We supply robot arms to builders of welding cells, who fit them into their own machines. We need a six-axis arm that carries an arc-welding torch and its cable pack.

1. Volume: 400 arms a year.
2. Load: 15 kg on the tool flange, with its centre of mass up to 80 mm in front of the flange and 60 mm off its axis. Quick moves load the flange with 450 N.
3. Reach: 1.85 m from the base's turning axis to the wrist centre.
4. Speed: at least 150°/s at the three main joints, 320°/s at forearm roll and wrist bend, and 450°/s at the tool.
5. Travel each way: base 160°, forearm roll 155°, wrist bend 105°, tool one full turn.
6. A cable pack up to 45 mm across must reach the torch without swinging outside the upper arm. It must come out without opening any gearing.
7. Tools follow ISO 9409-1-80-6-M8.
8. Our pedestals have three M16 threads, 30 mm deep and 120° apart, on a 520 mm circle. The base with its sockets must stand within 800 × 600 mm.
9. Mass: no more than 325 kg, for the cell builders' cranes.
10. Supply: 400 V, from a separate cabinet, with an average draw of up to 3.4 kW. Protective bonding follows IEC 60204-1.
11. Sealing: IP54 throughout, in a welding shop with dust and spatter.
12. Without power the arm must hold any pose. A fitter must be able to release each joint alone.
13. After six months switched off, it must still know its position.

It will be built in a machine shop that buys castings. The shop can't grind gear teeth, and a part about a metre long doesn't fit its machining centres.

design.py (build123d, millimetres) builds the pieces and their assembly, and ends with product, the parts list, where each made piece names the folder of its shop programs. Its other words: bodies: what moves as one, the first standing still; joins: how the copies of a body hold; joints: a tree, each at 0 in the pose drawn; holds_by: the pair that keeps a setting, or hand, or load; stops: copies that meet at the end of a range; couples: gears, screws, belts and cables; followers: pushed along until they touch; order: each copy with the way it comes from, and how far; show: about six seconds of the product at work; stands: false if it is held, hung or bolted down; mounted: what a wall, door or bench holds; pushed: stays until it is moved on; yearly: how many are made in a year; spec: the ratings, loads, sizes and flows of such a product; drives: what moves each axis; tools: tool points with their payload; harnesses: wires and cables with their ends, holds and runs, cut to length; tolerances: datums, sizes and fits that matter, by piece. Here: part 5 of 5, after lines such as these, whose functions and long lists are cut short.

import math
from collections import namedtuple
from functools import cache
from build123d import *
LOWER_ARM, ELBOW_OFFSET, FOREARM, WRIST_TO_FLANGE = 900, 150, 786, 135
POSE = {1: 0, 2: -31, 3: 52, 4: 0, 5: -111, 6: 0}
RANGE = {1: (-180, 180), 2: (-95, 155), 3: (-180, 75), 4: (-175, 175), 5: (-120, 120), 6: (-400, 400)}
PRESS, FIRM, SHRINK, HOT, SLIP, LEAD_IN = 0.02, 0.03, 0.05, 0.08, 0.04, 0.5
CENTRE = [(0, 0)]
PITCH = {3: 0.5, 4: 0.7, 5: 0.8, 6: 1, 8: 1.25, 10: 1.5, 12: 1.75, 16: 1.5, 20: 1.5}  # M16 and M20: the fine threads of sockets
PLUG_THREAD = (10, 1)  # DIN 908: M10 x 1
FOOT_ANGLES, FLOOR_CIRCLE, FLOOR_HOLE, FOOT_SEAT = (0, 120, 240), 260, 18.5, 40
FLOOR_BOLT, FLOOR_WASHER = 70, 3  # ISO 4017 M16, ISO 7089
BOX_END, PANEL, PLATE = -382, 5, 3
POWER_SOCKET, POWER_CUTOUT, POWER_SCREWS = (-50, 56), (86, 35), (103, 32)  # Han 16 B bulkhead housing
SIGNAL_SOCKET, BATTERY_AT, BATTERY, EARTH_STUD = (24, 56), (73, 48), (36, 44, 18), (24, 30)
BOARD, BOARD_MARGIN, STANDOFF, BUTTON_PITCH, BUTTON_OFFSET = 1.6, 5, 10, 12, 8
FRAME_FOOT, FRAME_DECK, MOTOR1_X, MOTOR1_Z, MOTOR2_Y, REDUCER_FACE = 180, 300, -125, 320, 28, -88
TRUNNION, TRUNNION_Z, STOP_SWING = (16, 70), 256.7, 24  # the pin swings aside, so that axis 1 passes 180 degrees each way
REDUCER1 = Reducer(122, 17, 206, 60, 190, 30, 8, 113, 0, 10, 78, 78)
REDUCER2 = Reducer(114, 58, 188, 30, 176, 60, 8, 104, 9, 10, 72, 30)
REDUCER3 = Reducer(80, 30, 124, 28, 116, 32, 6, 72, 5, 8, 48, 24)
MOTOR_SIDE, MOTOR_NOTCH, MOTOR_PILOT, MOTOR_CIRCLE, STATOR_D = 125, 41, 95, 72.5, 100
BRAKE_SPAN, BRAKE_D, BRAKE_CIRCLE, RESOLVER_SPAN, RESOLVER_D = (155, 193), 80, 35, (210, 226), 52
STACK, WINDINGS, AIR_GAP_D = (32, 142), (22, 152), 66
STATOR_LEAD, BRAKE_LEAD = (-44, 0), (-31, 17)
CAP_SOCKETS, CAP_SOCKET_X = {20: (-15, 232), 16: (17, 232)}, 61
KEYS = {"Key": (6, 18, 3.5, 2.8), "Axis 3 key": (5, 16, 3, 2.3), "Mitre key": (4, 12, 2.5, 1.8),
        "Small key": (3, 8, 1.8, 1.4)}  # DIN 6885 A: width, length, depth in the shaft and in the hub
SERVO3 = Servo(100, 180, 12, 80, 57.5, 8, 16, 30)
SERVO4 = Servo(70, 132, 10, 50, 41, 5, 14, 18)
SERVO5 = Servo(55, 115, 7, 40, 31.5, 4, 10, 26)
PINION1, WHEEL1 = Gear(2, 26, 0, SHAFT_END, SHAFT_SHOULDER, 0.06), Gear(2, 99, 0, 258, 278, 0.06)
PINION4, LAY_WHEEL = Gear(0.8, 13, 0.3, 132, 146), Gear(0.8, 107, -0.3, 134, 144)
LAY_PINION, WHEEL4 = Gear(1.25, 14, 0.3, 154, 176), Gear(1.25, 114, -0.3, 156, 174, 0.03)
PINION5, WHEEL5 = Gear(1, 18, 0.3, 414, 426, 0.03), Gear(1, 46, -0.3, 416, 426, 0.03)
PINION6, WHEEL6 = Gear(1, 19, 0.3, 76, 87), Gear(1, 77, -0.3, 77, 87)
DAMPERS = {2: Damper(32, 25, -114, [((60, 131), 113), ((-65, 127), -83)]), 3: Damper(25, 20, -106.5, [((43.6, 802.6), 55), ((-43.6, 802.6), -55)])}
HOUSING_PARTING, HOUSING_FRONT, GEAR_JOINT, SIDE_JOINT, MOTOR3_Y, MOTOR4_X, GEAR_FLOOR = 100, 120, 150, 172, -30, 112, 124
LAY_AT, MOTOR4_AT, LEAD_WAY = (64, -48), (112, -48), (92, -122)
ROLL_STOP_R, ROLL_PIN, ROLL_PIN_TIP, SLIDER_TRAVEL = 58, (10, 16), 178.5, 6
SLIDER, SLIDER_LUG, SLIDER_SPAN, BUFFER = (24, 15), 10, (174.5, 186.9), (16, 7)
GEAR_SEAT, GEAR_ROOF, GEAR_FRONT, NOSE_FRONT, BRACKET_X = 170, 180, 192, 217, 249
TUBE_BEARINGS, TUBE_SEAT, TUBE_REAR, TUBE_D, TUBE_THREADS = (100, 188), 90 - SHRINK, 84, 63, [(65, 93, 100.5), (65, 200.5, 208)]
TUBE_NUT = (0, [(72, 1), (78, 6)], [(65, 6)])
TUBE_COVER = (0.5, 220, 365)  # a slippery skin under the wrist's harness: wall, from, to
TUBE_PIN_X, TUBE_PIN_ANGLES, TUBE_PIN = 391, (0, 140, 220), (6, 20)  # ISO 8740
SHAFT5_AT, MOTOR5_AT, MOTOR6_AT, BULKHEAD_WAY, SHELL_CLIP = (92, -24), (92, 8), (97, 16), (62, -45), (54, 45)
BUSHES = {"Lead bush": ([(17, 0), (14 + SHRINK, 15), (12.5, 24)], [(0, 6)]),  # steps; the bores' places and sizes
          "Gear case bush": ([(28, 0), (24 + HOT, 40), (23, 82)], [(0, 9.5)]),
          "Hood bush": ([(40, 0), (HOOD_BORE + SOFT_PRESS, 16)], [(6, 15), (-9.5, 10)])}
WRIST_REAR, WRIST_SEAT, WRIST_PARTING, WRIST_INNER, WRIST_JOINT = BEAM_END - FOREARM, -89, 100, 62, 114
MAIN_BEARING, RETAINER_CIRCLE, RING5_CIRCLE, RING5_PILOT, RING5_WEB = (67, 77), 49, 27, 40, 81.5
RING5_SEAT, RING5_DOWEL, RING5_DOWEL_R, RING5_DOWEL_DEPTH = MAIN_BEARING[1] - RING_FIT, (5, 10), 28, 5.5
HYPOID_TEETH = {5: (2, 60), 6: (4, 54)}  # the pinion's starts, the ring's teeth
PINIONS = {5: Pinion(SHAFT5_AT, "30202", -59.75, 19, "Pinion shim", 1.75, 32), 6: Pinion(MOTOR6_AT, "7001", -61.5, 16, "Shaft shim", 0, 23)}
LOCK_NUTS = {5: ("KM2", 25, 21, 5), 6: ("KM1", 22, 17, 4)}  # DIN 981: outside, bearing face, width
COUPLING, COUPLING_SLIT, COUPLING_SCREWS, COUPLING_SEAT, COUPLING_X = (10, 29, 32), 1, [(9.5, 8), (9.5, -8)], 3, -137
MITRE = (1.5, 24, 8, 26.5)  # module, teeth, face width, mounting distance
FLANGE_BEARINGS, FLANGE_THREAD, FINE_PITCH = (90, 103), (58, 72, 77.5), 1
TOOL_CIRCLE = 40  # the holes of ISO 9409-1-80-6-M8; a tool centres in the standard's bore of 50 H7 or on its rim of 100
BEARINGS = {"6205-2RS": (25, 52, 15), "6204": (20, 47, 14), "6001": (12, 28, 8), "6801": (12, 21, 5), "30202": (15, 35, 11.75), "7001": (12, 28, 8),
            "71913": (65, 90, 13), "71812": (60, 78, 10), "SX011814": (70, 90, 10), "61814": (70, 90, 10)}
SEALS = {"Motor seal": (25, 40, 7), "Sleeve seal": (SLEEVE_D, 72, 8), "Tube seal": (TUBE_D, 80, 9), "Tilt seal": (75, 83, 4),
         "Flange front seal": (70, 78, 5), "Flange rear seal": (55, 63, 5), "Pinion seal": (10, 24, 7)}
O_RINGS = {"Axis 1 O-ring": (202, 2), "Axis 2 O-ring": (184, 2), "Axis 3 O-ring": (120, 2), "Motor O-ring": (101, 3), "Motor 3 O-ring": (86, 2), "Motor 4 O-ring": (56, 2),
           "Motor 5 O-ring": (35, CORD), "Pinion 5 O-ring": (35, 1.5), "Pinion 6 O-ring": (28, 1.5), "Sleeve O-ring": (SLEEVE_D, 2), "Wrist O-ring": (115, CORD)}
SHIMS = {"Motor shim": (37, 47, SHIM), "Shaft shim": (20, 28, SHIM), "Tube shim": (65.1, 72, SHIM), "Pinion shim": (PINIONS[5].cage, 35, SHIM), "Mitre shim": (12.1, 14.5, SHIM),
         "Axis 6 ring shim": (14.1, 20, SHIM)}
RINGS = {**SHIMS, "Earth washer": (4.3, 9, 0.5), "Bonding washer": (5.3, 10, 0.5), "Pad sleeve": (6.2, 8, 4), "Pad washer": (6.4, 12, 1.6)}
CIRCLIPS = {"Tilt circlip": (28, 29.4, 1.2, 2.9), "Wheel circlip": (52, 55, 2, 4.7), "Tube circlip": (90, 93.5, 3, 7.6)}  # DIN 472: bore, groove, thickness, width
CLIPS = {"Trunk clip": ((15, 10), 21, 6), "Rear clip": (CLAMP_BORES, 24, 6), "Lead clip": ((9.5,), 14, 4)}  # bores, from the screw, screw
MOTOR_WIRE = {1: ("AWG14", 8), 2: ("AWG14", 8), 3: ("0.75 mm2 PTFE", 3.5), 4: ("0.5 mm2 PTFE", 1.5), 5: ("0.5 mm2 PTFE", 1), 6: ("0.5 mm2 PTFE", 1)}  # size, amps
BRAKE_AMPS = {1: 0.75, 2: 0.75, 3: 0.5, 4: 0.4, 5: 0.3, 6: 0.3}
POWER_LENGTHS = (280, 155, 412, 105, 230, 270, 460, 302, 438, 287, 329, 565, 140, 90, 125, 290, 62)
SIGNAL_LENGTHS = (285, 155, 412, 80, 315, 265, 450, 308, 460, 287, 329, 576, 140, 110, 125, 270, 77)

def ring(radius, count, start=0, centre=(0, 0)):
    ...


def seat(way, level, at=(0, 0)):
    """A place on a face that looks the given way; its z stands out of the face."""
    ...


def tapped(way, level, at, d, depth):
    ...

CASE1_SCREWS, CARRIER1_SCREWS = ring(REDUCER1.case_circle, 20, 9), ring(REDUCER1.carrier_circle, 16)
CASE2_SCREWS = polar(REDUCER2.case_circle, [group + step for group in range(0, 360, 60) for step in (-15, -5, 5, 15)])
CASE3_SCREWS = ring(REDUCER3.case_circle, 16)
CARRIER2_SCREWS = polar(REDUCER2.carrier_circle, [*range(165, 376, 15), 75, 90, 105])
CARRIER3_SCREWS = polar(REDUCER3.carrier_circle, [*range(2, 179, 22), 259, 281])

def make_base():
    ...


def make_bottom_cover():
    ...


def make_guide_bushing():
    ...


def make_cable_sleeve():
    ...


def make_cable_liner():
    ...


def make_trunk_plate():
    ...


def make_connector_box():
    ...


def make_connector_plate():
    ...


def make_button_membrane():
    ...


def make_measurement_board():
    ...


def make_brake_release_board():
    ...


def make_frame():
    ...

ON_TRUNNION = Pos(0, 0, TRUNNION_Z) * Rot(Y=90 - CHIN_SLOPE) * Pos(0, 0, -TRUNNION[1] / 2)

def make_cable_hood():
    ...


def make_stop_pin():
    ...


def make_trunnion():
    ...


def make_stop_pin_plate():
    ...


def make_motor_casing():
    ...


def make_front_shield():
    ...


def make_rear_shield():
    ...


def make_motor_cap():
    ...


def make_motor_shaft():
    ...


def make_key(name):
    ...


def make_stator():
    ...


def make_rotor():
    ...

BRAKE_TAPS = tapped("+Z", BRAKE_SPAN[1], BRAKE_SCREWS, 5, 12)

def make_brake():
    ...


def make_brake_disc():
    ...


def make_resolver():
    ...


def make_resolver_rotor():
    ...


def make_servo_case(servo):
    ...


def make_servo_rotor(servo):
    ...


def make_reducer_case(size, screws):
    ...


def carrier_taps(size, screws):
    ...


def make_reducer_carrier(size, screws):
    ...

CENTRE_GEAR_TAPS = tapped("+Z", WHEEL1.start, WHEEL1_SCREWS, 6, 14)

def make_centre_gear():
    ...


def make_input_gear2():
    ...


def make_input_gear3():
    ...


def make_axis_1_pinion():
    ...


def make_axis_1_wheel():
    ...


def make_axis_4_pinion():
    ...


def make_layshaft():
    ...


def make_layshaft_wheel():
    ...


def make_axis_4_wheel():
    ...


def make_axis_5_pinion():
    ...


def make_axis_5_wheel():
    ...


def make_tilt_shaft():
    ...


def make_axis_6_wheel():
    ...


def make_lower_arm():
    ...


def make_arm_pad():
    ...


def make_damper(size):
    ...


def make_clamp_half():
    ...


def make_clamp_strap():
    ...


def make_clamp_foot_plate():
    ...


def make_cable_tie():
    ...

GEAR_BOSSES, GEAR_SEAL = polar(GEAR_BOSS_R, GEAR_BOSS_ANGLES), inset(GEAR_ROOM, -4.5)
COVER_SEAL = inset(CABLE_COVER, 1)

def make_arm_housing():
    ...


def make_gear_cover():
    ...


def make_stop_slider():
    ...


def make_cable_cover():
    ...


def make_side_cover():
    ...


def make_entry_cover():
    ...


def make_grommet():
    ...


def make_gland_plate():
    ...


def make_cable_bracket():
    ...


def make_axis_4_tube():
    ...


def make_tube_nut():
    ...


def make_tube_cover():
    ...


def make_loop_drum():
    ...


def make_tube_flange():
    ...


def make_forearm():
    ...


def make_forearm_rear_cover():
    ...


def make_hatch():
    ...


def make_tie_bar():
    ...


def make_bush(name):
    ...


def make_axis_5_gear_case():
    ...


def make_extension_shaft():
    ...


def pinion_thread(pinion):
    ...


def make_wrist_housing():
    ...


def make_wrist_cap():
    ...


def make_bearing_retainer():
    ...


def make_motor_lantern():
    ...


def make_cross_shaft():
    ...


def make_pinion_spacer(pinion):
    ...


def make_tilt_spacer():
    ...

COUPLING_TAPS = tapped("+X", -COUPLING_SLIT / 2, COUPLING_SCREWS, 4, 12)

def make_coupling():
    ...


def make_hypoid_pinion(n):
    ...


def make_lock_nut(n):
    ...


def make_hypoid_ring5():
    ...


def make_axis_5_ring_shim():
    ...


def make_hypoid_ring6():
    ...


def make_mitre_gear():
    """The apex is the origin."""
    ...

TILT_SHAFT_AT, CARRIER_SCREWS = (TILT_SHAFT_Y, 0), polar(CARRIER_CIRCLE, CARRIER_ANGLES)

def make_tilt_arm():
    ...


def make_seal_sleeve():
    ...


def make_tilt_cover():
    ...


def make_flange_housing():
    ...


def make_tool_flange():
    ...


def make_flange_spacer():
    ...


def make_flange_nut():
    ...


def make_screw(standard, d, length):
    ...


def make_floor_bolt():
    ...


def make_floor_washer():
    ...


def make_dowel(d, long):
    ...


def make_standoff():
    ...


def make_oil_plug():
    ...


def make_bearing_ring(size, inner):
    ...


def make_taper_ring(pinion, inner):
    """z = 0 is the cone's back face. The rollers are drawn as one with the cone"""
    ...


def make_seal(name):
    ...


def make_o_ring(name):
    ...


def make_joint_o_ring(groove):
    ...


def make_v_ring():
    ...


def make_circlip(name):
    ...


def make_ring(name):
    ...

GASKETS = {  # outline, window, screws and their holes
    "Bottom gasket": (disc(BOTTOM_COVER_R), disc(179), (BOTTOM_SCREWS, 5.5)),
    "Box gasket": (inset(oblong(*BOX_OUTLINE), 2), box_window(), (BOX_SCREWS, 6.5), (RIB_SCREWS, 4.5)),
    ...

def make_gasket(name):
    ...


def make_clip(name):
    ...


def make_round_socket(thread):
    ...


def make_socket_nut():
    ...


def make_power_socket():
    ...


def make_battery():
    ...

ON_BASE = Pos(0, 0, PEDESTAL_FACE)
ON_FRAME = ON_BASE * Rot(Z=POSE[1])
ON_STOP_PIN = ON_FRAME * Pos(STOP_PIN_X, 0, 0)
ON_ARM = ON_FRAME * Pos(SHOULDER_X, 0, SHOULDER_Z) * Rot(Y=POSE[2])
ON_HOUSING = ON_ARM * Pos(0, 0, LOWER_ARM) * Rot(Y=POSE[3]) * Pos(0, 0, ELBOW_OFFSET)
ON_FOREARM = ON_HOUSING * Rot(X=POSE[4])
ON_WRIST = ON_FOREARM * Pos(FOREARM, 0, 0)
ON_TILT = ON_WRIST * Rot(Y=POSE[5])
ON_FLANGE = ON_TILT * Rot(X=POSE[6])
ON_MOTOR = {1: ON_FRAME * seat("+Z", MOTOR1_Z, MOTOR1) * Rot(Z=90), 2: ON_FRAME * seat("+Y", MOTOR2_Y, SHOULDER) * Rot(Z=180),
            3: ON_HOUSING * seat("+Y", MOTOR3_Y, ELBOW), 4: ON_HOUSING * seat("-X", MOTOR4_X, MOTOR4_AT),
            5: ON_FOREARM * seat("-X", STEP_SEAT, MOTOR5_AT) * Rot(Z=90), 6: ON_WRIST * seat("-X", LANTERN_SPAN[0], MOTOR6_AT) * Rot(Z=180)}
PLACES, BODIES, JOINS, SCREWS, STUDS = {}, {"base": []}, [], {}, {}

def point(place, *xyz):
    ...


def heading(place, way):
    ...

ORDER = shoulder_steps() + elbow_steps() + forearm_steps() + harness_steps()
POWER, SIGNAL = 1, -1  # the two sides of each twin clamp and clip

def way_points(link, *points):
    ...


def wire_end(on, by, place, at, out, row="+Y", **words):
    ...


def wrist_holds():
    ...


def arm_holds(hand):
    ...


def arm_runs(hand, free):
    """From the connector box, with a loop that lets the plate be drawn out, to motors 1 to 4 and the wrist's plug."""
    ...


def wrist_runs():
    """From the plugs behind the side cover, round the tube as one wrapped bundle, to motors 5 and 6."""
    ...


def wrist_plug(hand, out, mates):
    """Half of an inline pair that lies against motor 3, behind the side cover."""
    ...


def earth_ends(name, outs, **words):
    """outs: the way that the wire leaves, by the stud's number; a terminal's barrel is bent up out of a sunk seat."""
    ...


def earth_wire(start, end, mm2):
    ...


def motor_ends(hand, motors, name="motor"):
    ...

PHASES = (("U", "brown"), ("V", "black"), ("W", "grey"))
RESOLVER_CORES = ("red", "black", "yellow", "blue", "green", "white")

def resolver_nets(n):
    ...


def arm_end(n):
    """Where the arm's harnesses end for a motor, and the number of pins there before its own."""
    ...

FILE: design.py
def motor_wires(n):
    (size, amps), first, (end, before) = MOTOR_WIRE[n], 4 * (n - 1), arm_end(n)
    return [*[[f"{phase}{n}", f"socket.{first + k}", f"{end}.{before + k}", f"{size} flex 600 V {colour}", amps] for k, (phase, colour) in enumerate(PHASES, 1)],
            ["PE", f"socket.{first + 4}", f"{end}.{before + 4}", f"{size} flex 600 V green-yellow"],
            [f"BRAKE{n}", f"brakes.{n}", f"{end}.{before + 5}", "AWG24 PTFE flex 600 V red", BRAKE_AMPS[n]],
            ["GND", f"brakes.{n + 6}", f"{end}.{before + 6}", "AWG24 PTFE flex 600 V blue", BRAKE_AMPS[n]]]


def resolver_cable(n, start, end):
    # The screen's drain wire, which shares the GND contact, isn't listed
    return {"kind": "6x0.08 screened robot cable, twisted pairs", "d": 3.2, "from": start[0], "to": end[0],
            "cores": [[net, str(start[1] + k), str(end[1] + k), colour, 0.02] for k, (net, colour) in enumerate(zip(resolver_nets(n), RESOLVER_CORES), 1)]}

def motor_leads(n):
    """Inside motors 1 and 2: from the windings, the brake and the resolver to the sockets in the cap."""
    at, back = ON_MOTOR[n], CAP_SOCKET_X - 9

    def leads(unit, start, socket, thread, free, via, wires):
        pins = {str(k): point(at, back, *p) for k, p in enumerate(ring(thread / 4, 6, 0, CAP_SOCKETS[thread]), 1) if k in wires}
        return {"name": f"{unit} {n} leads", "after": f"Resolver-{n}",
                "ends": {"unit": wire_end(f"{unit}-{n}", "lead", at, start, "+Z"), "socket": wire_end(f"{socket}-{n}", "solder", at, (back, *CAP_SOCKETS[thread]), "-X", pins=pins)},
                "runs": [["unit", free, *way_points(at, *via), "socket"]],
                "wires": [[net, f"unit.{k}", f"socket.{k}", *kind] for k, (net, *kind) in wires.items()]}

    return [
        leads("Stator", (*STATOR_LEAD, WINDINGS[1]), "Motor power socket", 20, 192, [(-45, 0, 175), (*STATOR_LEAD, 205), (-34, -8, 236), (10, -28, 240)],
              {**{k: (f"{phase}{n}", f"1.5 mm2 PTFE 600 V {colour}", MOTOR_WIRE[n][1]) for k, (phase, colour) in enumerate(PHASES, 1)}, 4: ("PE", "1.5 mm2 PTFE 600 V green-yellow")}),
        leads("Brake", (*BRAKE_LEAD, BRAKE_SPAN[1]), "Motor power socket", 20, 135, [(*BRAKE_LEAD, 220), (-15, 5, 240)],
              {5: (f"BRAKE{n}", "AWG24 PTFE 600 V red", BRAKE_AMPS[n]), 6: ("GND", "AWG24 PTFE 600 V blue", BRAKE_AMPS[n])}),
        leads("Resolver", (0, 21, RESOLVER_SPAN[1]), "Resolver socket", 16, 75, [(8, 34, 241), (28, 28, 238)],
              {k: (net, f"AWG28 PTFE {colour}", 0.02) for k, (net, colour) in enumerate(zip(resolver_nets(n), RESOLVER_CORES), 1)})]


POWER_PINS = {str(k + 1): point(ON_BASE, BOX_END + 5, POWER_SOCKET[0] + 7 * (k // 4 - 3.5), POWER_SOCKET[1] + 7 * (k % 4 - 1.5)) for k in range(29)}
HARNESSES = [
    # Clips, clamps and the split grommet close round these two as they are laid; the power socket's contacts are crimped
    {"name": "Power", "after": "@bracket",
     "ends": {"socket": wire_end("Power socket-1", "spring", ON_BASE, (BOX_END + 5, *POWER_SOCKET), "+X", pins=POWER_PINS),
              "earth": wire_end("Earth screw-1", "ring M4", ON_BASE, (BOX_END, *EARTH_STUD), "-Y", "+X"),
              "release": {"board": "Brake release board-1", "ref": "J1"}, "brakes": {"board": "Brake release board-1", "ref": "J2"},
              **motor_ends(POWER, (1, 2, 3, 4)), "wrist plug": wrist_plug(POWER, "-Z", "Wrist.power plug"),
              **earth_ends("Base", dict.fromkeys((1, 2, 3), (-1, 0, -2))), **earth_ends("Frame", dict.fromkeys((1, 2, 3), (-2, 1, 0))),
              **earth_ends("Lower arm", {1: "-Z"}), **earth_ends("Arm housing", {1: (1, 0, 1)})},
     "holds": arm_holds(POWER),
     "runs": [["socket", 115, "box"], ["earth", 145, "box"], ["release", 180, "box"], ["brakes", 145, "box"], *arm_runs(POWER, POWER_LENGTHS),
              *[[f"base earth {k}", free, "box"] for k, free in enumerate((80, 80, 95), 1)], *[[f"frame earth {k}", free, "shoulder"] for k, free in enumerate((90, 85, 95), 1)],
              {"via": ["lower arm earth 1", 95, "clamp 2"], "cover": "black sleeve"}, ["arm housing earth 1", 100, "elbow"]],
     "wires": [*[wire for n in MOTOR_WIRE for wire in motor_wires(n)], earth_wire("socket.29", "base earth 1.1", 2.5),
               earth_wire("base earth 2.1", "frame earth 1.1", 2.5), earth_wire("base earth 3.1", "earth.1", 2.5),
               earth_wire("frame earth 2.1", "lower arm earth 1.1", 1.5), earth_wire("frame earth 3.1", "arm housing earth 1.1", 1.5),
               *[[net, f"socket.{24 + k}", f"release.{k}", f"AWG20 PTFE 600 V {colour}", 3] for k, (net, colour) in
                 enumerate((("+24VB", "red"), ("RELEASE", "orange"), ("GND", "blue"), ("GND", "blue")), 1)]]},
    {"name": "Signal", "after": "@bracket",
     "ends": {**{f"input {n}": {"board": "Measurement board-1", "ref": f"J{n}", "keyed": "numbered sleeves"} for n in MOTOR_WIRE},
              **motor_ends(SIGNAL, (1, 2, 3, 4)), "wrist plug": wrist_plug(SIGNAL, "-Z", "Wrist.signal plug")},
     "holds": arm_holds(SIGNAL),
     "runs": [*[[f"input {n}", free, "box"] for n, free in enumerate((165, 150, 140, 130, 125, 130), 1)], *arm_runs(SIGNAL, SIGNAL_LENGTHS)],
     "cables": [resolver_cable(n, (f"input {n}", 0), arm_end(n)) for n in MOTOR_WIRE]},
    {"name": "Wrist", "after": "@forearm",
     "ends": {"power plug": wrist_plug(POWER, "+Z", "Power.wrist plug"), "signal plug": wrist_plug(SIGNAL, "+Z", "Signal.wrist plug"),
              **motor_ends(POWER, (5, 6), "power"), **motor_ends(SIGNAL, (5, 6), "signal"),
              **earth_ends("Arm housing", {2: (1, 0, 1)}, after=STUDS["Arm housing"][1][1]), **earth_ends("Forearm", {1: "-Y"}, after=STUDS["Forearm"][1][0])},
     "holds": wrist_holds(), "runs": wrist_runs(),
     "wires": [*[[net, f"power plug.{arm_end(n)[1] + k}", f"power {n}.{k}", *kind] for n in (5, 6) for k, (net, _, _, *kind) in enumerate(motor_wires(n), 1)],
               earth_wire("arm housing earth 2.1", "forearm earth 1.1", 1.5)],
     "cables": [resolver_cable(n, ("signal plug", arm_end(n)[1]), (f"signal {n}", 0)) for n in (5, 6)]},
    {"name": "Box earth", "after": STUDS["Connector box"][1][0],
     "ends": {**earth_ends("Base", {4: (-1, 0, -2)}), **earth_ends("Connector box", {1: "-Z"})},
     "runs": [["base earth 4", 135, "connector box earth 1"]], "wires": [earth_wire("base earth 4.1", "connector box earth 1.1", 2.5)]},
    {"name": "Link", "after": "Earth screw-1",
     "ends": {"socket": wire_end("Signal socket-1", "solder", ON_BASE, (BOX_END + 4, *SIGNAL_SOCKET), "+X", pitch=3), "board": {"board": "Measurement board-1", "ref": "J7"}},
     "runs": [{"via": ["socket", 65, "board"], "cover": "twisted"}],
     "wires": [[net, f"socket.{k}", f"board.{k}", f"AWG24 {colour}", 0.3] for k, (net, colour) in
               enumerate((("+24V", "red"), ("GND", "black"), ("RS485_A", "white"), ("RS485_B", "green")), 1)]},
    {"name": "Battery lead", "after": "Earth screw-1",
     "ends": {"battery": wire_end("Battery-1", "lead", ON_BASE, (BOX_END + BATTERY[2], BATTERY_AT[0] - 10, BATTERY_AT[1] + 12), "+X"),
              "board": {"board": "Measurement board-1", "ref": "J8"}},
     "runs": [["battery", 80, "board"]],
     "wires": [["VBAT", "battery.1", "board.1", "AWG26 red", 0.03], ["GND", "battery.2", "board.2", "AWG26 black", 0.03]]},
    *motor_leads(1), *motor_leads(2),
]


def copies(name, piece):
    return [place * piece for place in PLACES[name]]


if __name__ == "__main__":
    assembly = Compound(children=[
        *copies("Base", make_base()),  # Base
        *copies("Guide bushing", make_guide_bushing()),  # Guide bushing
        *copies("Cable sleeve", make_cable_sleeve()),  # Cable sleeve
        *copies("Cable liner", make_cable_liner()),  # Cable liner
        *copies("Frame", make_frame()),  # Frame
        *copies("Cable hood", make_cable_hood()),  # Cable hood
        *copies("Sleeve seal", make_seal("Sleeve seal")),  # Sleeve seal
        *copies("Bearing 61814 inner ring", make_bearing_ring("61814", inner=True)),  # Bearing 61814 inner ring
        *copies("Bearing 61814 outer ring", make_bearing_ring("61814", inner=False)),  # Bearing 61814 outer ring
        *copies("Axis 1 reducer case", make_reducer_case(REDUCER1, CASE1_SCREWS)),  # Axis 1 reducer case
        *copies("Axis 1 reducer carrier", make_reducer_carrier(REDUCER1, CARRIER1_SCREWS)),  # Axis 1 reducer carrier
        *copies("Axis 1 centre gear", make_centre_gear()),  # Axis 1 centre gear
        *copies("Sleeve O-ring", make_o_ring("Sleeve O-ring")),  # Sleeve O-ring
        *copies("Axis 1 O-ring", make_o_ring("Axis 1 O-ring")),  # Axis 1 O-ring
        *copies("Axis 1 wheel", make_axis_1_wheel()),  # Axis 1 wheel
        *copies("Wheel screw with thread lock", make_screw(*SCREWS["Wheel screw with thread lock"])),  # Wheel screw with thread lock
        *copies("Axis 1 case screw", make_screw(*SCREWS["Axis 1 case screw"])),  # Axis 1 case screw
        *copies("Stop pin", make_stop_pin()),  # Stop pin
        *copies("Trunnion", make_trunnion()),  # Trunnion
        *copies("Stop pin plate", make_stop_pin_plate()),  # Stop pin plate
        *copies("Stop plate screw with thread lock", make_screw(*SCREWS["Stop plate screw with thread lock"])),  # Stop plate screw with thread lock
        *copies("Axis 1 carrier screw", make_screw(*SCREWS["Axis 1 carrier screw"])),  # Axis 1 carrier screw
        *copies("Front shield", make_front_shield()),  # Front shield
        *copies("Motor seal", make_seal("Motor seal")),  # Motor seal
        *copies("Motor shaft", make_motor_shaft()),  # Motor shaft
        *copies("Rotor", make_rotor()),  # Rotor
        *copies("Motor casing", make_motor_casing()),  # Motor casing
        *copies("Stator", make_stator()),  # Stator
        *copies("Dowel", make_dowel(6, 16)),  # Dowel
        *copies("Front shield screw", make_screw(*SCREWS["Front shield screw"])),  # Front shield screw
        *copies("Rear shield", make_rear_shield()),  # Rear shield
        *copies("Motor shim", make_ring("Motor shim")),  # Motor shim
        *copies("Bearing 6204 inner ring", make_bearing_ring("6204", inner=True)),  # Bearing 6204 inner ring
        *copies("Bearing 6204 outer ring", make_bearing_ring("6204", inner=False)),  # Bearing 6204 outer ring
        *copies("Brake", make_brake()),  # Brake
        *copies("Brake disc", make_brake_disc()),  # Brake disc
        *copies("Brake screw", make_screw(*SCREWS["Brake screw"])),  # Brake screw
        *copies("Rear shield screw with thread lock", make_screw(*SCREWS["Rear shield screw with thread lock"])),  # Rear shield screw with thread lock
        *copies("Resolver", make_resolver()),  # Resolver
        *copies("Resolver rotor", make_resolver_rotor()),  # Resolver rotor
        *copies("Motor cap gasket", make_gasket("Motor cap gasket")),  # Motor cap gasket
        *copies("Motor cap", make_motor_cap()),  # Motor cap
        *copies("Motor power socket", make_round_socket(20)),  # Motor power socket
        *copies("Resolver socket", make_round_socket(16)),  # Resolver socket
        *copies("Motor cap screw with thread lock", make_screw(*SCREWS["Motor cap screw with thread lock"])),  # Motor cap screw with thread lock
        *copies("Key", make_key("Key")),  # Key
        *copies("Motor O-ring", make_o_ring("Motor O-ring")),  # Motor O-ring
        *copies("Axis 1 pinion", make_axis_1_pinion()),  # Axis 1 pinion
        *copies("Motor screw", make_screw(*SCREWS["Motor screw"])),  # Motor screw
        *copies("Axis 2 input gear", make_input_gear2()),  # Axis 2 input gear
        *copies("Axis 2 reducer case", make_reducer_case(REDUCER2, CASE2_SCREWS)),  # Axis 2 reducer case
        *copies("Axis 2 reducer carrier", make_reducer_carrier(REDUCER2, CARRIER2_SCREWS)),  # Axis 2 reducer carrier
        *copies("Axis 2 O-ring", make_o_ring("Axis 2 O-ring")),  # Axis 2 O-ring
        *copies("Axis 2 case screw", make_screw(*SCREWS["Axis 2 case screw"])),  # Axis 2 case screw
        *copies("Oil plug", make_oil_plug()),  # Oil plug
        *copies("Lower arm", make_lower_arm()),  # Lower arm
        *copies("Axis 2 damper", make_damper(DAMPERS[2])),  # Axis 2 damper
        *copies("Damper screw with thread lock", make_screw(*SCREWS["Damper screw with thread lock"])),  # Damper screw with thread lock
        *copies("Axis 3 damper", make_damper(DAMPERS[3])),  # Axis 3 damper
        *copies("Arm pad", make_arm_pad()),  # Arm pad
        *copies("Pad sleeve", make_ring("Pad sleeve")),  # Pad sleeve
        *copies("Pad washer", make_ring("Pad washer")),  # Pad washer
        *copies("Pad screw with thread lock", make_screw(*SCREWS["Pad screw with thread lock"])),  # Pad screw with thread lock
        *copies("Axis 2 carrier screw", make_screw(*SCREWS["Axis 2 carrier screw"])),  # Axis 2 carrier screw
        *copies("Arm housing", make_arm_housing()),  # Arm housing
        *copies("Axis 4 motor", make_servo_case(SERVO4)),  # Axis 4 motor
        *copies("Axis 4 motor rotor", make_servo_rotor(SERVO4)),  # Axis 4 motor rotor
        *copies("Motor 4 O-ring", make_o_ring("Motor 4 O-ring")),  # Motor 4 O-ring
        *copies("Axis 4 pinion", make_axis_4_pinion()),  # Axis 4 pinion
        *copies("Axis 4 motor screw with thread sealant", make_screw(*SCREWS["Axis 4 motor screw with thread sealant"])),  # Axis 4 motor screw with thread sealant
        *copies("Axis 3 motor", make_servo_case(SERVO3)),  # Axis 3 motor
        *copies("Axis 3 motor rotor", make_servo_rotor(SERVO3)),  # Axis 3 motor rotor
        *copies("Motor 3 O-ring", make_o_ring("Motor 3 O-ring")),  # Motor 3 O-ring
        *copies("Axis 3 key", make_key("Axis 3 key")),  # Axis 3 key
        *copies("Axis 3 input gear", make_input_gear3()),  # Axis 3 input gear
        *copies("Axis 3 motor screw", make_screw(*SCREWS["Axis 3 motor screw"])),  # Axis 3 motor screw
        *copies("Axis 3 reducer case", make_reducer_case(REDUCER3, CASE3_SCREWS)),  # Axis 3 reducer case
        *copies("Axis 3 reducer carrier", make_reducer_carrier(REDUCER3, CARRIER3_SCREWS)),  # Axis 3 reducer carrier
        *copies("Axis 3 O-ring", make_o_ring("Axis 3 O-ring")),  # Axis 3 O-ring
        *copies("Axis 3 case screw", make_screw(*SCREWS["Axis 3 case screw"])),  # Axis 3 case screw
        *copies("Tube seal", make_seal("Tube seal")),  # Tube seal
        *copies("Bearing 71913 inner ring", make_bearing_ring("71913", inner=True)),  # Bearing 71913 inner ring
        *copies("Bearing 71913 outer ring", make_bearing_ring("71913", inner=False)),  # Bearing 71913 outer ring
        *copies("Bearing 6001 inner ring", make_bearing_ring("6001", inner=True)),  # Bearing 6001 inner ring
        *copies("Bearing 6001 outer ring", make_bearing_ring("6001", inner=False)),  # Bearing 6001 outer ring
        *copies("Layshaft", make_layshaft()),  # Layshaft
        *copies("Layshaft wheel", make_layshaft_wheel()),  # Layshaft wheel
        *copies("Axis 4 tube", make_axis_4_tube()),  # Axis 4 tube
        *copies("Axis 4 wheel", make_axis_4_wheel()),  # Axis 4 wheel
        *copies("Roll stop pin", make_dowel(ROLL_PIN[0] + PRESS, ROLL_PIN[1])),  # Roll stop pin
        *copies("Tube shim", make_ring("Tube shim")),  # Tube shim
        *copies("Tube circlip", make_circlip("Tube circlip")),  # Tube circlip
        *copies("Tube nut", make_tube_nut()),  # Tube nut
        *copies("Shaft shim", make_ring("Shaft shim")),  # Shaft shim
        *copies("Gear case O-ring", make_joint_o_ring(GEAR_SEAL)),  # Gear case O-ring
        *copies("Gear cover", make_gear_cover()),  # Gear cover
        *copies("Roll stop buffer", make_dowel(*BUFFER)),  # Roll stop buffer
        *copies("Stop slider", make_stop_slider()),  # Stop slider
        *copies("Gear cover screw", make_screw(*SCREWS["Gear cover screw"])),  # Gear cover screw
        *copies("Gear case bush", make_bush("Gear case bush")),  # Gear case bush
        *copies("Lead clip", make_clip("Lead clip")),  # Lead clip
        *copies("Tie bar", make_tie_bar()),  # Tie bar
        *copies("Small screw with thread lock", make_screw(*SCREWS["Small screw with thread lock"])),  # Small screw with thread lock
        *copies("Tube flange", make_tube_flange()),  # Tube flange
        *copies("Tube cover", make_tube_cover()),  # Tube cover
        *copies("Grooved pin", make_dowel(TUBE_PIN[0] + HOT, TUBE_PIN[1])),  # Grooved pin
        *copies("Axis 3 carrier screw", make_screw(*SCREWS["Axis 3 carrier screw"])),  # Axis 3 carrier screw
        *copies("Wrist housing", make_wrist_housing()),  # Wrist housing
        *copies("Tilt seal", make_seal("Tilt seal")),  # Tilt seal
        *copies("Bearing SX011814 inner ring", make_bearing_ring("SX011814", inner=True)),  # Bearing SX011814 inner ring
        *copies("Bearing SX011814 outer ring", make_bearing_ring("SX011814", inner=False)),  # Bearing SX011814 outer ring
        *copies("Bearing retainer", make_bearing_retainer()),  # Bearing retainer
        *copies("Retainer screw with thread lock", make_screw(*SCREWS["Retainer screw with thread lock"])),  # Retainer screw with thread lock
        *copies("Tilt arm", make_tilt_arm()),  # Tilt arm
        *copies("Seal sleeve", make_seal_sleeve()),  # Seal sleeve
        *copies("Ring gear dowel", make_dowel(*RING5_DOWEL)),  # Ring gear dowel
        *copies("Flange rear seal", make_seal("Flange rear seal")),  # Flange rear seal
        *copies("Cross shaft", make_cross_shaft()),  # Cross shaft
        *copies("Mitre shim", make_ring("Mitre shim")),  # Mitre shim
        *copies("Mitre key", make_key("Mitre key")),  # Mitre key
        *copies("Mitre gear", make_mitre_gear()),  # Mitre gear
        *copies("Tilt shaft", make_tilt_shaft()),  # Tilt shaft
        *copies("Tilt circlip", make_circlip("Tilt circlip")),  # Tilt circlip
        *copies("Tilt spacer", make_tilt_spacer()),  # Tilt spacer
        *copies("Bearing 6801 inner ring", make_bearing_ring("6801", inner=True)),  # Bearing 6801 inner ring
        *copies("Bearing 6801 outer ring", make_bearing_ring("6801", inner=False)),  # Bearing 6801 outer ring
        *copies("Tilt gasket", make_gasket("Tilt gasket")),  # Tilt gasket
        *copies("Tilt cover", make_tilt_cover()),  # Tilt cover
        *copies("Flange housing", make_flange_housing()),  # Flange housing
        *copies("Bearing 71812 inner ring", make_bearing_ring("71812", inner=True)),  # Bearing 71812 inner ring
        *copies("Bearing 71812 outer ring", make_bearing_ring("71812", inner=False)),  # Bearing 71812 outer ring
        *copies("Flange front seal", make_seal("Flange front seal")),  # Flange front seal
        *copies("Tool flange", make_tool_flange()),  # Tool flange
        *copies("Flange spacer", make_flange_spacer()),  # Flange spacer
        *copies("Axis 6 wheel", make_axis_6_wheel()),  # Axis 6 wheel
        *copies("Flange nut", make_flange_nut()),  # Flange nut
        *copies("Flange housing screw", make_screw(*SCREWS["Flange housing screw"])),  # Flange housing screw
        *copies("Axis 5 ring shim", make_axis_5_ring_shim()),  # Axis 5 ring shim
        *copies("Axis 5 hypoid ring", make_hypoid_ring5()),  # Axis 5 hypoid ring
        *copies("Ring gear screw with thread lock", make_screw(*SCREWS["Ring gear screw with thread lock"])),  # Ring gear screw with thread lock
        *copies("Pinion shim", make_ring("Pinion shim")),  # Pinion shim
        *copies("Axis 5 hypoid pinion", make_hypoid_pinion(5)),  # Axis 5 hypoid pinion
        *copies("Bearing 30202 inner ring", make_taper_ring(PINIONS[5], inner=True)),  # Bearing 30202 inner ring
        *copies("Bearing 30202 outer ring", make_taper_ring(PINIONS[5], inner=False)),  # Bearing 30202 outer ring
        *copies("Axis 5 pinion spacer", make_pinion_spacer(PINIONS[5])),  # Axis 5 pinion spacer
        *copies("Axis 5 lock nut", make_lock_nut(5)),  # Axis 5 lock nut
        *copies("Pinion 5 O-ring", make_o_ring("Pinion 5 O-ring")),  # Pinion 5 O-ring
        *copies("Axis 6 hypoid pinion", make_hypoid_pinion(6)),  # Axis 6 hypoid pinion
        *copies("Bearing 7001 inner ring", make_bearing_ring("7001", inner=True)),  # Bearing 7001 inner ring
        *copies("Bearing 7001 outer ring", make_bearing_ring("7001", inner=False)),  # Bearing 7001 outer ring
        *copies("Axis 6 pinion spacer", make_pinion_spacer(PINIONS[6])),  # Axis 6 pinion spacer
        *copies("Axis 6 lock nut", make_lock_nut(6)),  # Axis 6 lock nut
        *copies("Pinion 6 O-ring", make_o_ring("Pinion 6 O-ring")),  # Pinion 6 O-ring
        *copies("Axis 6 ring shim", make_ring("Axis 6 ring shim")),  # Axis 6 ring shim
        *copies("Axis 6 hypoid ring", make_hypoid_ring6()),  # Axis 6 hypoid ring
        *copies("Wrist O-ring", make_o_ring("Wrist O-ring")),  # Wrist O-ring
        *copies("Wrist cap", make_wrist_cap()),  # Wrist cap
        *copies("Cover screw with thread lock", make_screw(*SCREWS["Cover screw with thread lock"])),  # Cover screw with thread lock
        *copies("Motor lantern", make_motor_lantern()),  # Motor lantern
        *copies("Pinion seal", make_seal("Pinion seal")),  # Pinion seal
        *copies("Lantern screw with thread lock", make_screw(*SCREWS["Lantern screw with thread lock"])),  # Lantern screw with thread lock
        *copies("Coupling", make_coupling()),  # Coupling
        *copies("Coupling screw with thread lock", make_screw(*SCREWS["Coupling screw with thread lock"])),  # Coupling screw with thread lock
        *copies("Wrist motor", make_servo_case(SERVO5)),  # Wrist motor
        *copies("Wrist motor rotor", make_servo_rotor(SERVO5)),  # Wrist motor rotor
        *copies("Small key", make_key("Small key")),  # Small key
        *copies("Wrist motor screw", make_screw(*SCREWS["Wrist motor screw"])),  # Wrist motor screw
        *copies("Extension shaft", make_extension_shaft()),  # Extension shaft
        *copies("Forearm", make_forearm()),  # Forearm
        *copies("Axis 5 gear case", make_axis_5_gear_case()),  # Axis 5 gear case
        *copies("Axis 5 wheel", make_axis_5_wheel()),  # Axis 5 wheel
        *copies("Bearing 6205-2RS inner ring", make_bearing_ring("6205-2RS", inner=True)),  # Bearing 6205-2RS inner ring
        *copies("Bearing 6205-2RS outer ring", make_bearing_ring("6205-2RS", inner=False)),  # Bearing 6205-2RS outer ring
        *copies("Wheel circlip", make_circlip("Wheel circlip")),  # Wheel circlip
        *copies("Gear case screw with thread lock", make_screw(*SCREWS["Gear case screw with thread lock"])),  # Gear case screw with thread lock
        *copies("Lead bush", make_bush("Lead bush")),  # Lead bush
        *copies("Motor 5 O-ring", make_o_ring("Motor 5 O-ring")),  # Motor 5 O-ring
        *copies("Axis 5 pinion", make_axis_5_pinion()),  # Axis 5 pinion
        *copies("Wrist screw", make_screw(*SCREWS["Wrist screw"])),  # Wrist screw
        *copies("Forearm rear cover", make_forearm_rear_cover()),  # Forearm rear cover
        *copies("Rear cover screw with thread lock", make_screw(*SCREWS["Rear cover screw with thread lock"])),  # Rear cover screw with thread lock
        *copies("Cable cover", make_cable_cover()),  # Cable cover
        *copies("Loop drum", make_loop_drum()),  # Loop drum
        *copies("V-ring", make_v_ring()),  # V-ring
        *copies("Cable cover O-ring", make_joint_o_ring(COVER_SEAL)),  # Cable cover O-ring
        *copies("Step screw", make_screw(*SCREWS["Step screw"])),  # Step screw
        *copies("Cable cover screw", make_screw(*SCREWS["Cable cover screw"])),  # Cable cover screw
        *copies("Hatch gasket", make_gasket("Hatch gasket")),  # Hatch gasket
        *copies("Hatch", make_hatch()),  # Hatch
        *copies("Hatch screw with thread lock", make_screw(*SCREWS["Hatch screw with thread lock"])),  # Hatch screw with thread lock
        *copies("Trunk clip", make_clip("Trunk clip")),  # Trunk clip
        *copies("Clamp screw with thread lock", make_screw(*SCREWS["Clamp screw with thread lock"])),  # Clamp screw with thread lock
        *copies("Hood bush", make_bush("Hood bush")),  # Hood bush
        *copies("Trunk plate", make_trunk_plate()),  # Trunk plate
        *copies("Rear clip", make_clip("Rear clip")),  # Rear clip
        *copies("Clamp half", make_clamp_half()),  # Clamp half
        *copies("Clamp strap", make_clamp_strap()),  # Clamp strap
        *copies("Clamp foot plate", make_clamp_foot_plate()),  # Clamp foot plate
        *copies("Cable tie", make_cable_tie()),  # Cable tie
        *copies("Entry gasket", make_gasket("Entry gasket")),  # Entry gasket
        *copies("Entry cover", make_entry_cover()),  # Entry cover
        *copies("Grommet", make_grommet()),  # Grommet
        *copies("Gland plate", make_gland_plate()),  # Gland plate
        *copies("Cable bracket", make_cable_bracket()),  # Cable bracket
        *copies("Short clamp screw with thread lock", make_screw(*SCREWS["Short clamp screw with thread lock"])),  # Short clamp screw with thread lock
        *copies("Bracket screw with thread lock", make_screw(*SCREWS["Bracket screw with thread lock"])),  # Bracket screw with thread lock
        *copies("Box gasket", make_gasket("Box gasket")),  # Box gasket
        *copies("Connector box", make_connector_box()),  # Connector box
        *copies("Connector plate", make_connector_plate()),  # Connector plate
        *copies("Standoff", make_standoff()),  # Standoff
        *copies("Power socket", make_power_socket()),  # Power socket
        *copies("Panel screw with thread lock", make_screw(*SCREWS["Panel screw with thread lock"])),  # Panel screw with thread lock
        *copies("Signal socket", make_round_socket(20)),  # Signal socket
        *copies("Socket nut", make_socket_nut()),  # Socket nut
        *copies("Measurement board", make_measurement_board()),  # Measurement board
        *copies("Brake release board", make_brake_release_board()),  # Brake release board
        *copies("Board screw", make_screw(*SCREWS["Board screw"])),  # Board screw
        *copies("Button membrane", make_button_membrane()),  # Button membrane
        *copies("Battery", make_battery()),  # Battery
        *copies("Battery screw with nylon patch", make_screw(*SCREWS["Battery screw with nylon patch"])),  # Battery screw with nylon patch
        *copies("Earth washer", make_ring("Earth washer")),  # Earth washer
        *copies("Bonding washer", make_ring("Bonding washer")),  # Bonding washer
        *copies("Bonding screw", make_screw(*SCREWS["Bonding screw"])),  # Bonding screw
        *copies("Earth screw", make_screw(*SCREWS["Earth screw"])),  # Earth screw
        *copies("Box screw with thread lock", make_screw(*SCREWS["Box screw with thread lock"])),  # Box screw with thread lock
        *copies("Rib screw with thread lock", make_screw(*SCREWS["Rib screw with thread lock"])),  # Rib screw with thread lock
        *copies("Side gasket", make_gasket("Side gasket")),  # Side gasket
        *copies("Side cover", make_side_cover()),  # Side cover
        *copies("Bottom gasket", make_gasket("Bottom gasket")),  # Bottom gasket
        *copies("Bottom cover", make_bottom_cover()),  # Bottom cover
        *copies("Bottom screw with thread lock", make_screw(*SCREWS["Bottom screw with thread lock"])),  # Bottom screw with thread lock
        *copies("Floor washer", make_floor_washer()),  # Floor washer
        *copies("Floor bolt", make_floor_bolt()),  # Floor bolt
    ])

WHITE = "#e4e6e4 paint"
MADE = {
    ("ductile iron", WHITE): ["Base", "Frame", "Lower arm"],
    ("aluminium A356", WHITE): ["Motor cap", "Arm housing", "Gear cover", "Cable cover", "Side cover", "Entry cover", "Forearm", "Hatch",
                                "Wrist housing", "Wrist cap", "Tilt arm", "Flange housing", "Tilt cover"],
    ("aluminium A356", "black paint"): ["Connector box"],
    ("aluminium 6063-T6", WHITE): ["Motor casing"],
    ("aluminium 6061-T6", WHITE): ["Front shield", "Rear shield", "Cable hood"],
    ("aluminium 6061-T6", "aluminium"): ["Motor lantern", "Axis 5 gear case"],
    ("aluminium 5052-H32", WHITE): ["Gland plate"],
    ("case-hardening steel 16MnCr5", "steel"): ["Axis 1 pinion", "Axis 1 wheel", "Axis 4 pinion", "Layshaft", "Axis 5 pinion", "Axis 5 wheel", "Tilt shaft"],
    ("bearing steel 100Cr6", "steel"): ["Seal sleeve"],
    ("alloy steel 42CrMo4", "steel"): ["Motor shaft", "Extension shaft", "Cross shaft", "Tube flange", "Stop slider", "Layshaft wheel", "Axis 4 wheel", "Axis 6 wheel"],
    ("alloy steel 42CrMo4", "zinc steel"): ["Stop pin"],
    ("alloy steel 42CrMo4", "blackened steel"): ["Axis 4 tube"],
    ("alloy steel 42CrMo4", "nickel"): ["Tool flange"],
    ("steel C45", "zinc steel"): ["Guide bushing"],
    ("steel C45", "blackened steel"): ["Cable sleeve"],
    ("steel C45", "steel"): ["Bearing retainer", "Flange spacer", "Flange nut", "Tube nut"],
    ("free-cutting steel 11SMnPb30", "steel"): ["Axis 5 pinion spacer", "Axis 6 pinion spacer", "Tilt spacer"],
    ("steel DC01", "zinc steel"): ["Bottom cover", "Connector plate", "Stop pin plate", "Clamp strap", "Trunk plate", "Clamp foot plate", "Tie bar"],
    ("stainless steel 304", "stainless steel"): ["Cable bracket", "Forearm rear cover", "Axis 5 ring shim"],
    ("PA12", "black plastic"): ["Arm pad"],
    ("PA6", "black plastic"): ["Cable liner", "Loop drum"],
    ("rubber NBR", "black rubber"): ["Button membrane", *GASKETS],
    ("FR4", "green"): ["Measurement board", "Brake release board"],
}


def fine_thread(male, d, start, end):
    return {"threads": [{"male": male, "d": d, "pitch": FINE_PITCH, "from": [0, 0, start], "to": [0, 0, end]}]}


PLANNED = {"Tool flange": fine_thread(True, *FLANGE_THREAD), "Flange nut": fine_thread(False, *FLANGE_THREAD[:2], WHEEL6.start),
           "Axis 4 tube": {"threads": [fine_thread(True, *thread)["threads"][0] for thread in TUBE_THREADS]}, "Tube nut": fine_thread(False, TUBE_THREADS[0][0], 0, TUBE_NUT[2][0][1])}


def bought(name, grams, material="steel", finish="steel", taps=None, stud=None):
    """taps: its tapped holes; stud: (d, pitch, length) of a thread that points down from its origin."""
    piece = {"bought": name, "grams": grams, "material": material, "finish": finish}
    if taps:
        piece["threads"] = [{"male": False, "d": taps.d, "pitch": taps.pitch, "from": point(seat(taps.way, taps.level, at), 0, 0, 0),
                             "to": point(seat(taps.way, taps.level, at), 0, 0, -taps.depth)} for at in taps.at]
    if stud:
        piece["threads"] = [{"male": True, "d": stud[0], "pitch": stud[1], "from": [0, 0, 0], "to": [0, 0, -stud[2]]}]
    return piece


RATIO = {1: 35.75, 2: 141, 3: 126, **{n: teeth / starts for n, (starts, teeth) in HYPOID_TEETH.items()}}  # of the bought reducers and hypoid sets
RV1 = f"hollow cycloidal reducer {RATIO[1]}:1, 980 N m, with main bearings and seal (RV-100C class)"
RV2 = f"cycloidal reducer {RATIO[2]}:1, 1225 N m, with main bearings and seal (RV-125N class)"
RV3 = f"cycloidal reducer {RATIO[3]}:1, 412 N m, with main bearings and seal (RV-42N class)"
HYPOID5, HYPOID6 = [f"hypoid reducer set {RATIO[n]:g}:1, lapped ring and pinion" for n in (5, 6)]
FRAMELESS = f"frameless AC servo motor {STATOR_D} x {STACK[1] - STACK[0]}, 400 V, 11 N m, 8 A"
BRAKE, RESOLVER = "spring-applied brake 24 V 16 N m", "frameless resolver size 21"
SERVO_NAME = "AC servo motor {} mm, 400 V, {} N m, with resolver, oil seal and 24 V brake {} N m"
MOTOR3, MOTOR4, MOTOR5 = SERVO_NAME.format(100, 4, 6), SERVO_NAME.format(70, 1.3, 2), SERVO_NAME.format(55, 0.8, 1.3)
SPECIAL_BEARINGS = {"71913": ("angular-contact ball bearing 71913, 65 x 90 x 13", 200), "71812": ("angular-contact ball bearing 71812, 60 x 78 x 10", 100),
                    "SX011814": ("crossed roller bearing SX011814, 70 x 90 x 10", 200), "61814": ("deep-groove ball bearing 61814, 70 x 90 x 10", 140),
                    "30202": ("taper roller bearing 30202, 15 x 35 x 11.75", 55), "7001": ("angular-contact ball bearing 7001, 12 x 28 x 8", 22),
                    "6205-2RS": ("sealed deep-groove ball bearing 6205-2RS, 25 x 52 x 15", 130)}
BOUGHT = {
    "Axis 1 reducer case": bought(RV1, 6500, finish=WHITE),
    "Axis 1 reducer carrier": bought(RV1, 12000, finish=WHITE, taps=carrier_taps(REDUCER1, CARRIER1_SCREWS)),
    "Axis 1 centre gear": bought(RV1, 1700, taps=CENTRE_GEAR_TAPS),
    "Axis 2 reducer case": bought(RV2, 6000, finish=WHITE),
    "Axis 2 reducer carrier": bought(RV2, 9000, taps=carrier_taps(REDUCER2, CARRIER2_SCREWS)),
    "Axis 2 input gear": bought(RV2, 700),
    "Axis 3 reducer case": bought(RV3, 2600, finish=WHITE),
    "Axis 3 reducer carrier": bought(RV3, 3500, taps=carrier_taps(REDUCER3, CARRIER3_SCREWS)),
    "Axis 3 input gear": bought(RV3, 260),
    "Stator": bought(FRAMELESS, 4100, finish="copper"), "Rotor": bought(FRAMELESS, 2250),
    "Brake": bought(BRAKE, 950, finish="blackened steel", taps=BRAKE_TAPS), "Brake disc": bought(BRAKE, 130),
    "Resolver": bought(RESOLVER, 150), "Resolver rotor": bought(RESOLVER, 60),
    "Axis 3 motor": bought(MOTOR3, 4800, "aluminium", "black paint"), "Axis 3 motor rotor": bought(MOTOR3, 1700),
    "Axis 4 motor": bought(MOTOR4, 1700, "aluminium", "black paint"), "Axis 4 motor rotor": bought(MOTOR4, 600),
    "Wrist motor": bought(MOTOR5, 950, "aluminium", "black paint"), "Wrist motor rotor": bought(MOTOR5, 350),
    "Axis 5 hypoid ring": bought(HYPOID5, 175), "Axis 5 hypoid pinion": {**bought(HYPOID5, 135), **fine_thread(True, *pinion_thread(PINIONS[5]))},
    "Axis 6 hypoid ring": bought(HYPOID6, 210), "Axis 6 hypoid pinion": {**bought(HYPOID6, 105), **fine_thread(True, *pinion_thread(PINIONS[6]))},
    **{f"Axis {n} lock nut": {**bought(f"slotted lock nut DIN 981 {LOCK_NUTS[n][0]}, M{d} x 1, with thread lock", grams), **fine_thread(False, d, 0, LOCK_NUTS[n][3])}
       for n, d, grams in ((5, 15, 10), (6, 12, 7))},
    "Mitre gear": bought("hardened and lapped mitre gear, module {}, {} teeth, bore 12".format(*MITRE), 48),
    **{name: bought(f"parallel key DIN 6885 A {wide} x {wide} x {long}", round(wide * wide * long / 135, 1)) for name, (wide, long, *_) in KEYS.items()},
    "Coupling": bought("slit steel clamp coupling {} x {} x {}".format(*COUPLING), 130, finish="blackened steel", taps=COUPLING_TAPS),
    "Trunnion": bought("hardened dowel pin ISO 8734 {} x {}".format(*TRUNNION), 110), "Roll stop pin": bought("hardened dowel pin ISO 8734 {} x {}".format(*ROLL_PIN), 10),
    "Grooved pin": bought("grooved pin ISO 8740 {} x {}".format(*TUBE_PIN), 4.4),
    **{name: bought(f"shim ring {bore:.0f} x {outside} x {thick}", round((outside ** 2 - bore ** 2) * thick / 162, 1)) for name, (bore, outside, thick) in SHIMS.items()},

    **{name: {**bought(f"circlip DIN 472 {bore} x {thick}", round(bore * thick * wide / 50, 1), "spring steel", "blackened steel"), "flexible": True}
       for name, (bore, _, thick, wide) in CIRCLIPS.items()},
    "Earth washer": {"bought": "DIN137 M4"}, "Bonding washer": {"bought": "DIN137 M5"}, "Pad washer": {"bought": "ISO7089 M6", "finish": "zinc steel"},
    "Tube cover": bought(f"heat-shrink roll cover, FEP, for {TUBE_D} mm, wall {TUBE_COVER[0]}", 31, "PTFE", "white plastic"),
    "Cable tie": bought("cable tie 4.8 wide with a stand-off fir-tree foot for a hole of 6.5", 3, "PA6", "black plastic"),
    "Pad sleeve": bought("steel spacer sleeve {} x {} x {}".format(*RINGS["Pad sleeve"]), 0.6, finish="zinc steel"),
    "Gear case O-ring": bought("O-ring 203 x 2.5, NBR", 4, "rubber NBR", "black rubber"),
    "Cable cover O-ring": bought("O-ring 212 x 2.5, NBR", 4, "rubber NBR", "black rubber"),
    "V-ring": bought("V-ring seal V-120L, NBR", 14, "rubber NBR", "black rubber"),
    **{f"Axis {n} damper": bought(f"polyurethane buffer {d} x {high} with a steel sleeve for M6", round(d * d * high / 1100), "rubber", "#d8d8d0 plastic")
       for n, (d, high, *_) in DAMPERS.items()},
    "Roll stop buffer": bought("polyurethane buffer {} x {}".format(*BUFFER), 1.7, "rubber", "#d8d8d0 plastic"),
    "Clamp half": bought("twin clamp half DIN 3015-3, 2 x 13 mm", 12, "PP", "black plastic"),
    "Grommet": bought("split cable grommet, 2 x 13 mm, for a hole of 30", 8, "rubber", "black rubber"),
    **{name: bought(f"split cable bush, {' and '.join(str(d) for _, d in BUSHES[name][1])} mm, for a hole of {BUSHES[name][0][1][0]:.0f}", grams, "rubber", "black rubber")
       for name, grams in (("Lead bush", 4), ("Gear case bush", 36), ("Hood bush", 16))},
    "Oil plug": bought("screw plug DIN 908 M{} x {} with sealing ring".format(*PLUG_THREAD), 7, finish="zinc steel", stud=(*PLUG_THREAD, 8)),
    "Motor power socket": bought("M17 panel socket, 6 pins, 630 V 14 A, M20 thread", 35, "brass", "nickel", stud=(20, PITCH[20], 9)),
    "Resolver socket": bought("M12 panel socket, 8 pins, M16 thread", 20, "brass", "nickel", stud=(16, PITCH[16], 9)),
    "Signal socket": bought("M23 panel socket, 12 pins, M20 thread", 40, "brass", "nickel", stud=(20, PITCH[20], 9)),
    "Socket nut": bought("lock nut M20 x 1.5", 6, "brass", "nickel", tapped("+Z", 4, CENTRE, 20, 4)),
    "Power socket": bought("heavy-duty bulkhead socket size 16 B with gasket, 32 crimp contacts, 500 V 16 A", 220, "aluminium", "grey paint"),
    "Battery": bought("lithium backup battery 3.6 V 2.4 Ah, with protection, holder and lead", 45, "ABS", "blue plastic"),
    "Standoff": {"bought": f"STANDOFF M3x{STANDOFF}"}, "Dowel": {"bought": "ISO2338 6x16"}, "Ring gear dowel": {"bought": "ISO2338 {}x{}".format(*RING5_DOWEL)},
    "Floor bolt": {"bought": f"ISO4017 M16x{FLOOR_BOLT}"}, "Floor washer": {"bought": "ISO7089 M16"},
    **{name: bought("radial shaft seal {} x {} x {}, FKM".format(*size), round(size[1] * size[2] / 35), "rubber FKM", "black rubber") for name, size in SEALS.items()},
    **{name: bought(f"cushioned cable clip, {' and '.join(map(str, size[0]))} mm", round(sum(size[0]) * size[2] / 9), finish="zinc steel") for name, size in CLIPS.items()},
    **{f"Bearing {size} {part} ring": bought(SPECIAL_BEARINGS[size][0], SPECIAL_BEARINGS[size][1] * share) if size in SPECIAL_BEARINGS else {"bought": f"BEARING {size}"}
       for size in BEARINGS for part, share in zip(("inner", "outer"), (0.6, 0.4) if size == "30202" else (0.35, 0.65))},
    **{name: {"bought": "ORING {}x{}".format(*size)} for name, size in O_RINGS.items()},
    **{name: {"bought": "{} M{}x{}".format(*size)} for name, size in SCREWS.items()},
}
for painted in ("Axis 1 case screw", "Axis 2 case screw", "Axis 2 carrier screw", "Axis 3 case screw", "Axis 3 carrier screw", "Gear cover screw", "Step screw",
                "Cover screw with thread lock", "Wrist screw", "Motor screw", "Flange housing screw", "Cable cover screw", "Small screw with thread lock", "Hatch screw with thread lock", "Motor cap screw with thread lock"):
    BOUGHT[painted]["finish"] = WHITE
for bright in ("Clamp screw", "Short clamp screw", "Bracket screw", "Pad screw", "Stop plate screw"):
    BOUGHT[bright + " with thread lock"]["finish"] = "zinc steel"


def hinge(name, on, moves, place, way="+Z"):
    return {"name": name, "type": "hinge", "on": on, "moves": moves, "at": point(place, 0, 0, 0), "axis": heading(place, way)}


def axis(n, on, moves, place, way):
    return {**hinge(f"axis {n}", on, moves, place, way), "range": [end - POSE[n] for end in RANGE[n]]}


def couple(follows, drive, ratio, follower, driver, unit=False):
    return {"follows": follows, "drive": drive, "ratio": ratio, "between": [follower, driver], **({"unit": True} if unit else {})}


def pose(seconds, *angles):
    return {"move": {f"axis {n}": a - POSE[n] for n, a in enumerate(angles, 1)}, "seconds": seconds}


product = {
    "name": "Six-axis industrial welding robot arm, hollow wrist, 15 kg, 1.85 m",
    "yearly": 400,
    "pieces": {**{name: {"folder": name.lower().replace(" ", "_"), "material": material, "finish": finish, **PLANNED.get(name, {})}
                  for (material, finish), names in MADE.items() for name in names}, **BOUGHT},
    "bodies": BODIES,
    "joins": JOINS,  # glue on metal is retaining compound; the motor casings, the large wheels and the tube flange are shrunk on warm, and standoffs are clinched
    "joints": [
        axis(1, "base", "frame", ON_BASE * Pos(0, 0, FRAME_FOOT), "+Z"),
        axis(2, "frame", "lower arm", ON_ARM * Pos(0, REDUCER_FACE, 0), "+Y"),
        axis(3, "lower arm", "arm housing", ON_ARM * Pos(0, REDUCER_FACE, LOWER_ARM), "+Y"),
        axis(4, "arm housing", "forearm", ON_FOREARM * Pos(GEAR_JOINT, 0, 0), "+X"),
        axis(5, "forearm", "tilt", ON_WRIST * Pos(0, sum(MAIN_BEARING) / 2, 0), "+Y"),
        axis(6, "tilt", "flange", ON_TILT * Pos(104, 0, 0), "+X"),
        {**hinge("stop pin", "frame", "stop pin", ON_STOP_PIN * ON_TRUNNION * Pos(0, 0, TRUNNION[1] / 2)), "range": [-STOP_SWING, STOP_SWING], "holds_by": "load"},
        {**hinge("stop slider", "arm housing", "stop slider", ON_HOUSING * Pos(GEAR_ROOF + BUFFER[1] / 2, 0, 0), "+X"), "range": [-SLIDER_TRAVEL, SLIDER_TRAVEL], "holds_by": "load"},
        hinge("centre gear", "frame", "centre gear", ON_FRAME * Pos(0, 0, 210)),
        *[hinge(f"rotor {n}", on, f"rotor {n}", ON_MOTOR[n]) for n, on in enumerate(("frame", "frame", "arm housing", "arm housing", "forearm", "forearm"), 1)],
        hinge("layshaft", "arm housing", "layshaft", ON_HOUSING * seat("+X", GEAR_JOINT, LAY_AT)),
        hinge("extension shaft", "forearm", "extension shaft", ON_WRIST * seat("+X", WRIST_REAR, SHAFT5_AT)),
        hinge("tilt shaft", "tilt", "tilt shaft", ON_TILT * seat("+X", 48, TILT_SHAFT_AT)),
        hinge("cross shaft", "tilt", "cross shaft", ON_TILT * seat("+Y", sum(MAIN_BEARING) / 2)),
    ],
    "couples": [
        couple("centre gear", "axis 1", RATIO[1], "Axis 1 centre gear-1", "Axis 1 reducer carrier-1", True),
        couple("rotor 1", "centre gear", -WHEEL1.teeth / PINION1.teeth, "Axis 1 pinion-1", "Axis 1 wheel-1"),
        couple("rotor 2", "axis 2", RATIO[2], "Axis 2 input gear-1", "Axis 2 reducer carrier-1", True),
        couple("rotor 3", "axis 3", -RATIO[3], "Axis 3 input gear-1", "Axis 3 reducer carrier-1", True),
        couple("layshaft", "axis 4", -WHEEL4.teeth / LAY_PINION.teeth, "Layshaft-1", "Axis 4 wheel-1"),
        couple("rotor 4", "layshaft", LAY_WHEEL.teeth / PINION4.teeth, "Axis 4 pinion-1", "Layshaft wheel-1"),
        # The hypoid sets are bought as lapped pairs, without a case. They are drawn up to the pitch surfaces on which they roll, without the teeth's tips
        couple("extension shaft", "axis 5", RATIO[5], "Axis 5 hypoid pinion-1", "Axis 5 hypoid ring-1", True),
        couple("rotor 5", "extension shaft", WHEEL5.teeth / PINION5.teeth, "Axis 5 pinion-1", "Axis 5 wheel-1"),
        couple("tilt shaft", "axis 6", -WHEEL6.teeth / PINION6.teeth, "Tilt shaft-1", "Axis 6 wheel-1"),
        couple("cross shaft", "tilt shaft", -1, "Mitre gear-1", "Mitre gear-2"),
        couple("rotor 6", "cross shaft", RATIO[6], "Axis 6 hypoid pinion-1", "Axis 6 hypoid ring-1", True),
    ],
    "followers": [{"joint": "stop pin", "between": ["Stop pin-1", "Base-1"], "pushed": True},  # its weight swings it back
                  {"joint": "stop slider", "between": ["Stop slider-1", "Roll stop pin-1"], "pushed": True}],
    "stops": [{"joint": "stop slider", "at": way * SLIDER_TRAVEL, "between": ["Stop slider-1", f"Roll stop buffer-{n}"]} for n, way in ((1, -1), (2, 1))],
    "drives": [
        {"joint": "axis 1", "by": ["Stator-1", "Rotor-1"], "rated": 980, "peak": 2450, "speed": 175, "brake": True},
        {"joint": "axis 2", "by": ["Stator-2", "Rotor-2"], "rated": 1225, "peak": 3000, "speed": 175, "brake": True},
        {"joint": "axis 3", "by": ["Axis 3 motor-1", "Axis 3 motor rotor-1"], "rated": 400, "peak": 1000, "speed": 175, "brake": True},
        {"joint": "axis 4", "by": ["Axis 4 motor-1", "Axis 4 motor rotor-1"], "rated": 80, "peak": 200, "speed": 360, "brake": True},
        {"joint": "axis 5", "by": ["Wrist motor-2", "Wrist motor rotor-2"], "rated": 43, "peak": 119, "speed": 334, "brake": True},
        {"joint": "axis 6", "by": ["Wrist motor-1", "Wrist motor rotor-1"], "rated": 15, "peak": 40, "speed": 500, "brake": True, "with": "axis 5"},
    ],
    "tools": [{"on": "Tool flange-1", "at": point(ON_FLANGE, WRIST_TO_FLANGE, 0, 0), "payload_kg": 15}],
    "harnesses": HARNESSES,
    "order": ORDER,
    "show": [pose(2, -35, 30, 15, 0, 45, -200), pose(1, 0, 48, -14, 0, 56, 0), pose(1, 35, 30, 15, 0, 45, 200), pose(1, 0, 16, 36, 60, 50, 100),
             pose(1, -35, 30, 15, -60, 55, 0), pose(1.5, *POSE.values())],
    "tolerances": {"together": [["Arm housing", "Gear cover"], ["Wrist housing", "Forearm"], ["Tilt arm", "Flange housing"]]},  # the tube and its flange are cross-drilled together too
    "stands": False,
    "mounted": ["Base-1", "Floor bolt-1", "Floor bolt-2", "Floor bolt-3"],
    "spec": {"grams": 273000, "volts": 400, "watts": 3400, "ip": 54,
             "loads": [{"on": "Tool flange-1", "newtons": 450, "way": [0, 0, -1]}],  # the payload at 3 g
             "mates": [["Tool flange-1", f"PCD {2 * TOOL_CIRCLE}"], ["Base-1", f"PCD {2 * FLOOR_CIRCLE}"]]},
}
